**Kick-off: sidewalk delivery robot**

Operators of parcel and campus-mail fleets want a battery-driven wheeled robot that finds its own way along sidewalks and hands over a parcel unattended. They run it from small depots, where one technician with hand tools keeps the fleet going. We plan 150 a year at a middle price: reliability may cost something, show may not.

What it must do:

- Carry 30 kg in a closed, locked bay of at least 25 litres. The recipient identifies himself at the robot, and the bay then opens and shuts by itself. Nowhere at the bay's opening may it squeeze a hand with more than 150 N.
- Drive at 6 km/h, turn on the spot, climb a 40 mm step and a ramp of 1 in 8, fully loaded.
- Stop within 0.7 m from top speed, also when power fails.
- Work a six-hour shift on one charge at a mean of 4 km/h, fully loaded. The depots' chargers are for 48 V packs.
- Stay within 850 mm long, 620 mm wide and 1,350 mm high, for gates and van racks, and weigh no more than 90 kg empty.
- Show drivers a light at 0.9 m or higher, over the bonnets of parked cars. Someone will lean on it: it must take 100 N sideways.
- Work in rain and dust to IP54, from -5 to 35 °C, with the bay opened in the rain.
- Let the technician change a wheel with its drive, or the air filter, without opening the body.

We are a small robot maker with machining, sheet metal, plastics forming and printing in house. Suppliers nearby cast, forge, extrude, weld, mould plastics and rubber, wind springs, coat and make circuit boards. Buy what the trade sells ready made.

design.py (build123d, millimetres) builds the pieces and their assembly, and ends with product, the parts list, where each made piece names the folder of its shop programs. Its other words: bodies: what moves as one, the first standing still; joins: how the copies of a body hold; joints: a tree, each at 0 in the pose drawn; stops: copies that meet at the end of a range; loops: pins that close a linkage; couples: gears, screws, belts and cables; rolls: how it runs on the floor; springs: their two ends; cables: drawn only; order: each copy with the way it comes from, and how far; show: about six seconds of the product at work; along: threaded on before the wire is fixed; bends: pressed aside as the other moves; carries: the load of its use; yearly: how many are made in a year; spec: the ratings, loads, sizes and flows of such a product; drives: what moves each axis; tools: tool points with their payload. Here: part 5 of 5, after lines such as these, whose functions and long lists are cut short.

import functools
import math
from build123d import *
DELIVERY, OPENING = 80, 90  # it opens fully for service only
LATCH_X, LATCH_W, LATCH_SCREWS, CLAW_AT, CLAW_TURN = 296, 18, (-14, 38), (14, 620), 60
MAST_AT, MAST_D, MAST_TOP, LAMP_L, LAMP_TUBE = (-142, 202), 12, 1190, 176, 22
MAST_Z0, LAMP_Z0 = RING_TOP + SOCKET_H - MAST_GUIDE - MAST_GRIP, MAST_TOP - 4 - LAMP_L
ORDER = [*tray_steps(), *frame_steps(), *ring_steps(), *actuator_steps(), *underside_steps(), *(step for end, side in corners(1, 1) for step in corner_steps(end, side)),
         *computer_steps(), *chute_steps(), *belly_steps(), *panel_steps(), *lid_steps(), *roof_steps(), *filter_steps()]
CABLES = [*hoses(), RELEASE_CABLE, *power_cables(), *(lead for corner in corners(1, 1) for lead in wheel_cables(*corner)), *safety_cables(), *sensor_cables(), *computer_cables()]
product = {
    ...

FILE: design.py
    # 48 V, 60 A: battery (its protection board takes the charge socket and the key switch), battery plug, fuse holder, power board; two cores of 6 mm2.
    # 48 V, 7.5 A: power board, ahead of the contactor, to the converter.
    # 48 V, 20 A each: power board, behind the contactor, to the four motor drives; two cores of 2.5 mm2. Each drive draws 12 A at most, so the pack gives 53 A.
    #   The contactor precharges them only while its coil is fed. The brake chopper holds their bus under 56 V when the battery is cut off or full.
    #   Each drive feeds its motor (7.2 A, 20 A peak), passes on its brake's 24 V (0.45 A), and reads Hall sensors and encoder (5 V), through one hybrid cable (3 x 1 and 10 x 0.14 mm2), the plug on its cover and the hub plug.
    # 24 V, 10 A: converter to the safety board, where each branch has its plug-in fuse: the computer (3.6 A with all that it feeds; 5 A), the fans (0.2 A; 1 A),
    #   headlamps and mast lamp (0.55 A; 2 A), side lights (0.2 A; 1 A), sonars and floor sensors (0.1 A; 1 A), the board's and the drives' logic (0.5 A; 1 A), the reserve battery's charger (0.2 A; 1 A).
    # 24 V through the stop button, 3 A each: one contact feeds the contactor's coil (0.2 A) and the H-bridges of lid actuator and latch (1.5 and 0.5 A), the other the brakes (1.8 A),
    #   through a relay and along the drives' CAN cable. A push cuts all six drives and closes the brakes. The controller drops contactor and relay if the computer falls silent;
    #   if the controller hangs, the watchdog chip resets it, and both fall by their pull-downs.
    # The lid: rim edges and cap edge each have an input. A touch, or a stall on the way, turns the lid back, whichever way it runs; the last 15 degrees go at a quarter of the speed.
    #   While it closes, its H-bridge is limited in hardware to 0.4 A, which is 80 N at most: with the lid's weight 7.3 N m, or 70 N at 100 from the hinge.
    # 24 V, 1.8 A: with the key at "push", the reserve battery opens the brakes through the relay's rest contact, so that a stopped or dead robot can be rolled away.
    # 3.3 V: safety board to the keypad.
    # 24 V and 5 V from the computer's ports, each with its data: lidar, router (with the antenna), depth and surround cameras, inertial unit, speaker, display, code reader.
    "cables": CABLES,
    "order": ORDER,
    "show": [{"light": True, "seconds": 0.3}, {"move": {"roll": 700}, "seconds": 2}, {"move": {"latch": CLAW_TURN}, "seconds": 0.4}, {"move": {"lid": DELIVERY}, "seconds": 1.5},
             {"move": {"lid": 0}, "seconds": 1.2}, {"move": {"latch": 0}, "seconds": 0.3}, {"move": {"roll": 0}, "seconds": 1.3}],
    # Driving takes 187 W for the 24 V loads and 87 W to roll at a mean of 1.1 m/s with full load; nine tenths of 1920 Wh last 6.3 hours.
    # The seams below the ring have seals, the air passes filters both ways, power and safety board are varnished, and the side lights potted.
    "spec": {"size": [750, 550, 1190], "grams": 79000, "volts": 48, "watts": 274, "run_hours": 6, "ip": 54,
             "work": [{"drive": "actuator stroke", "by": "motor", "out": "lid", "travel": OPENING, "newtons": 7000, "rated": 300}],
             "loads": [{"on": "Lamp tube-1", "newtons": 100, "way": [0, 1, 0], "at": [*MAST_AT, LAMP_Z0 + LAMP_L / 2]}]},
}
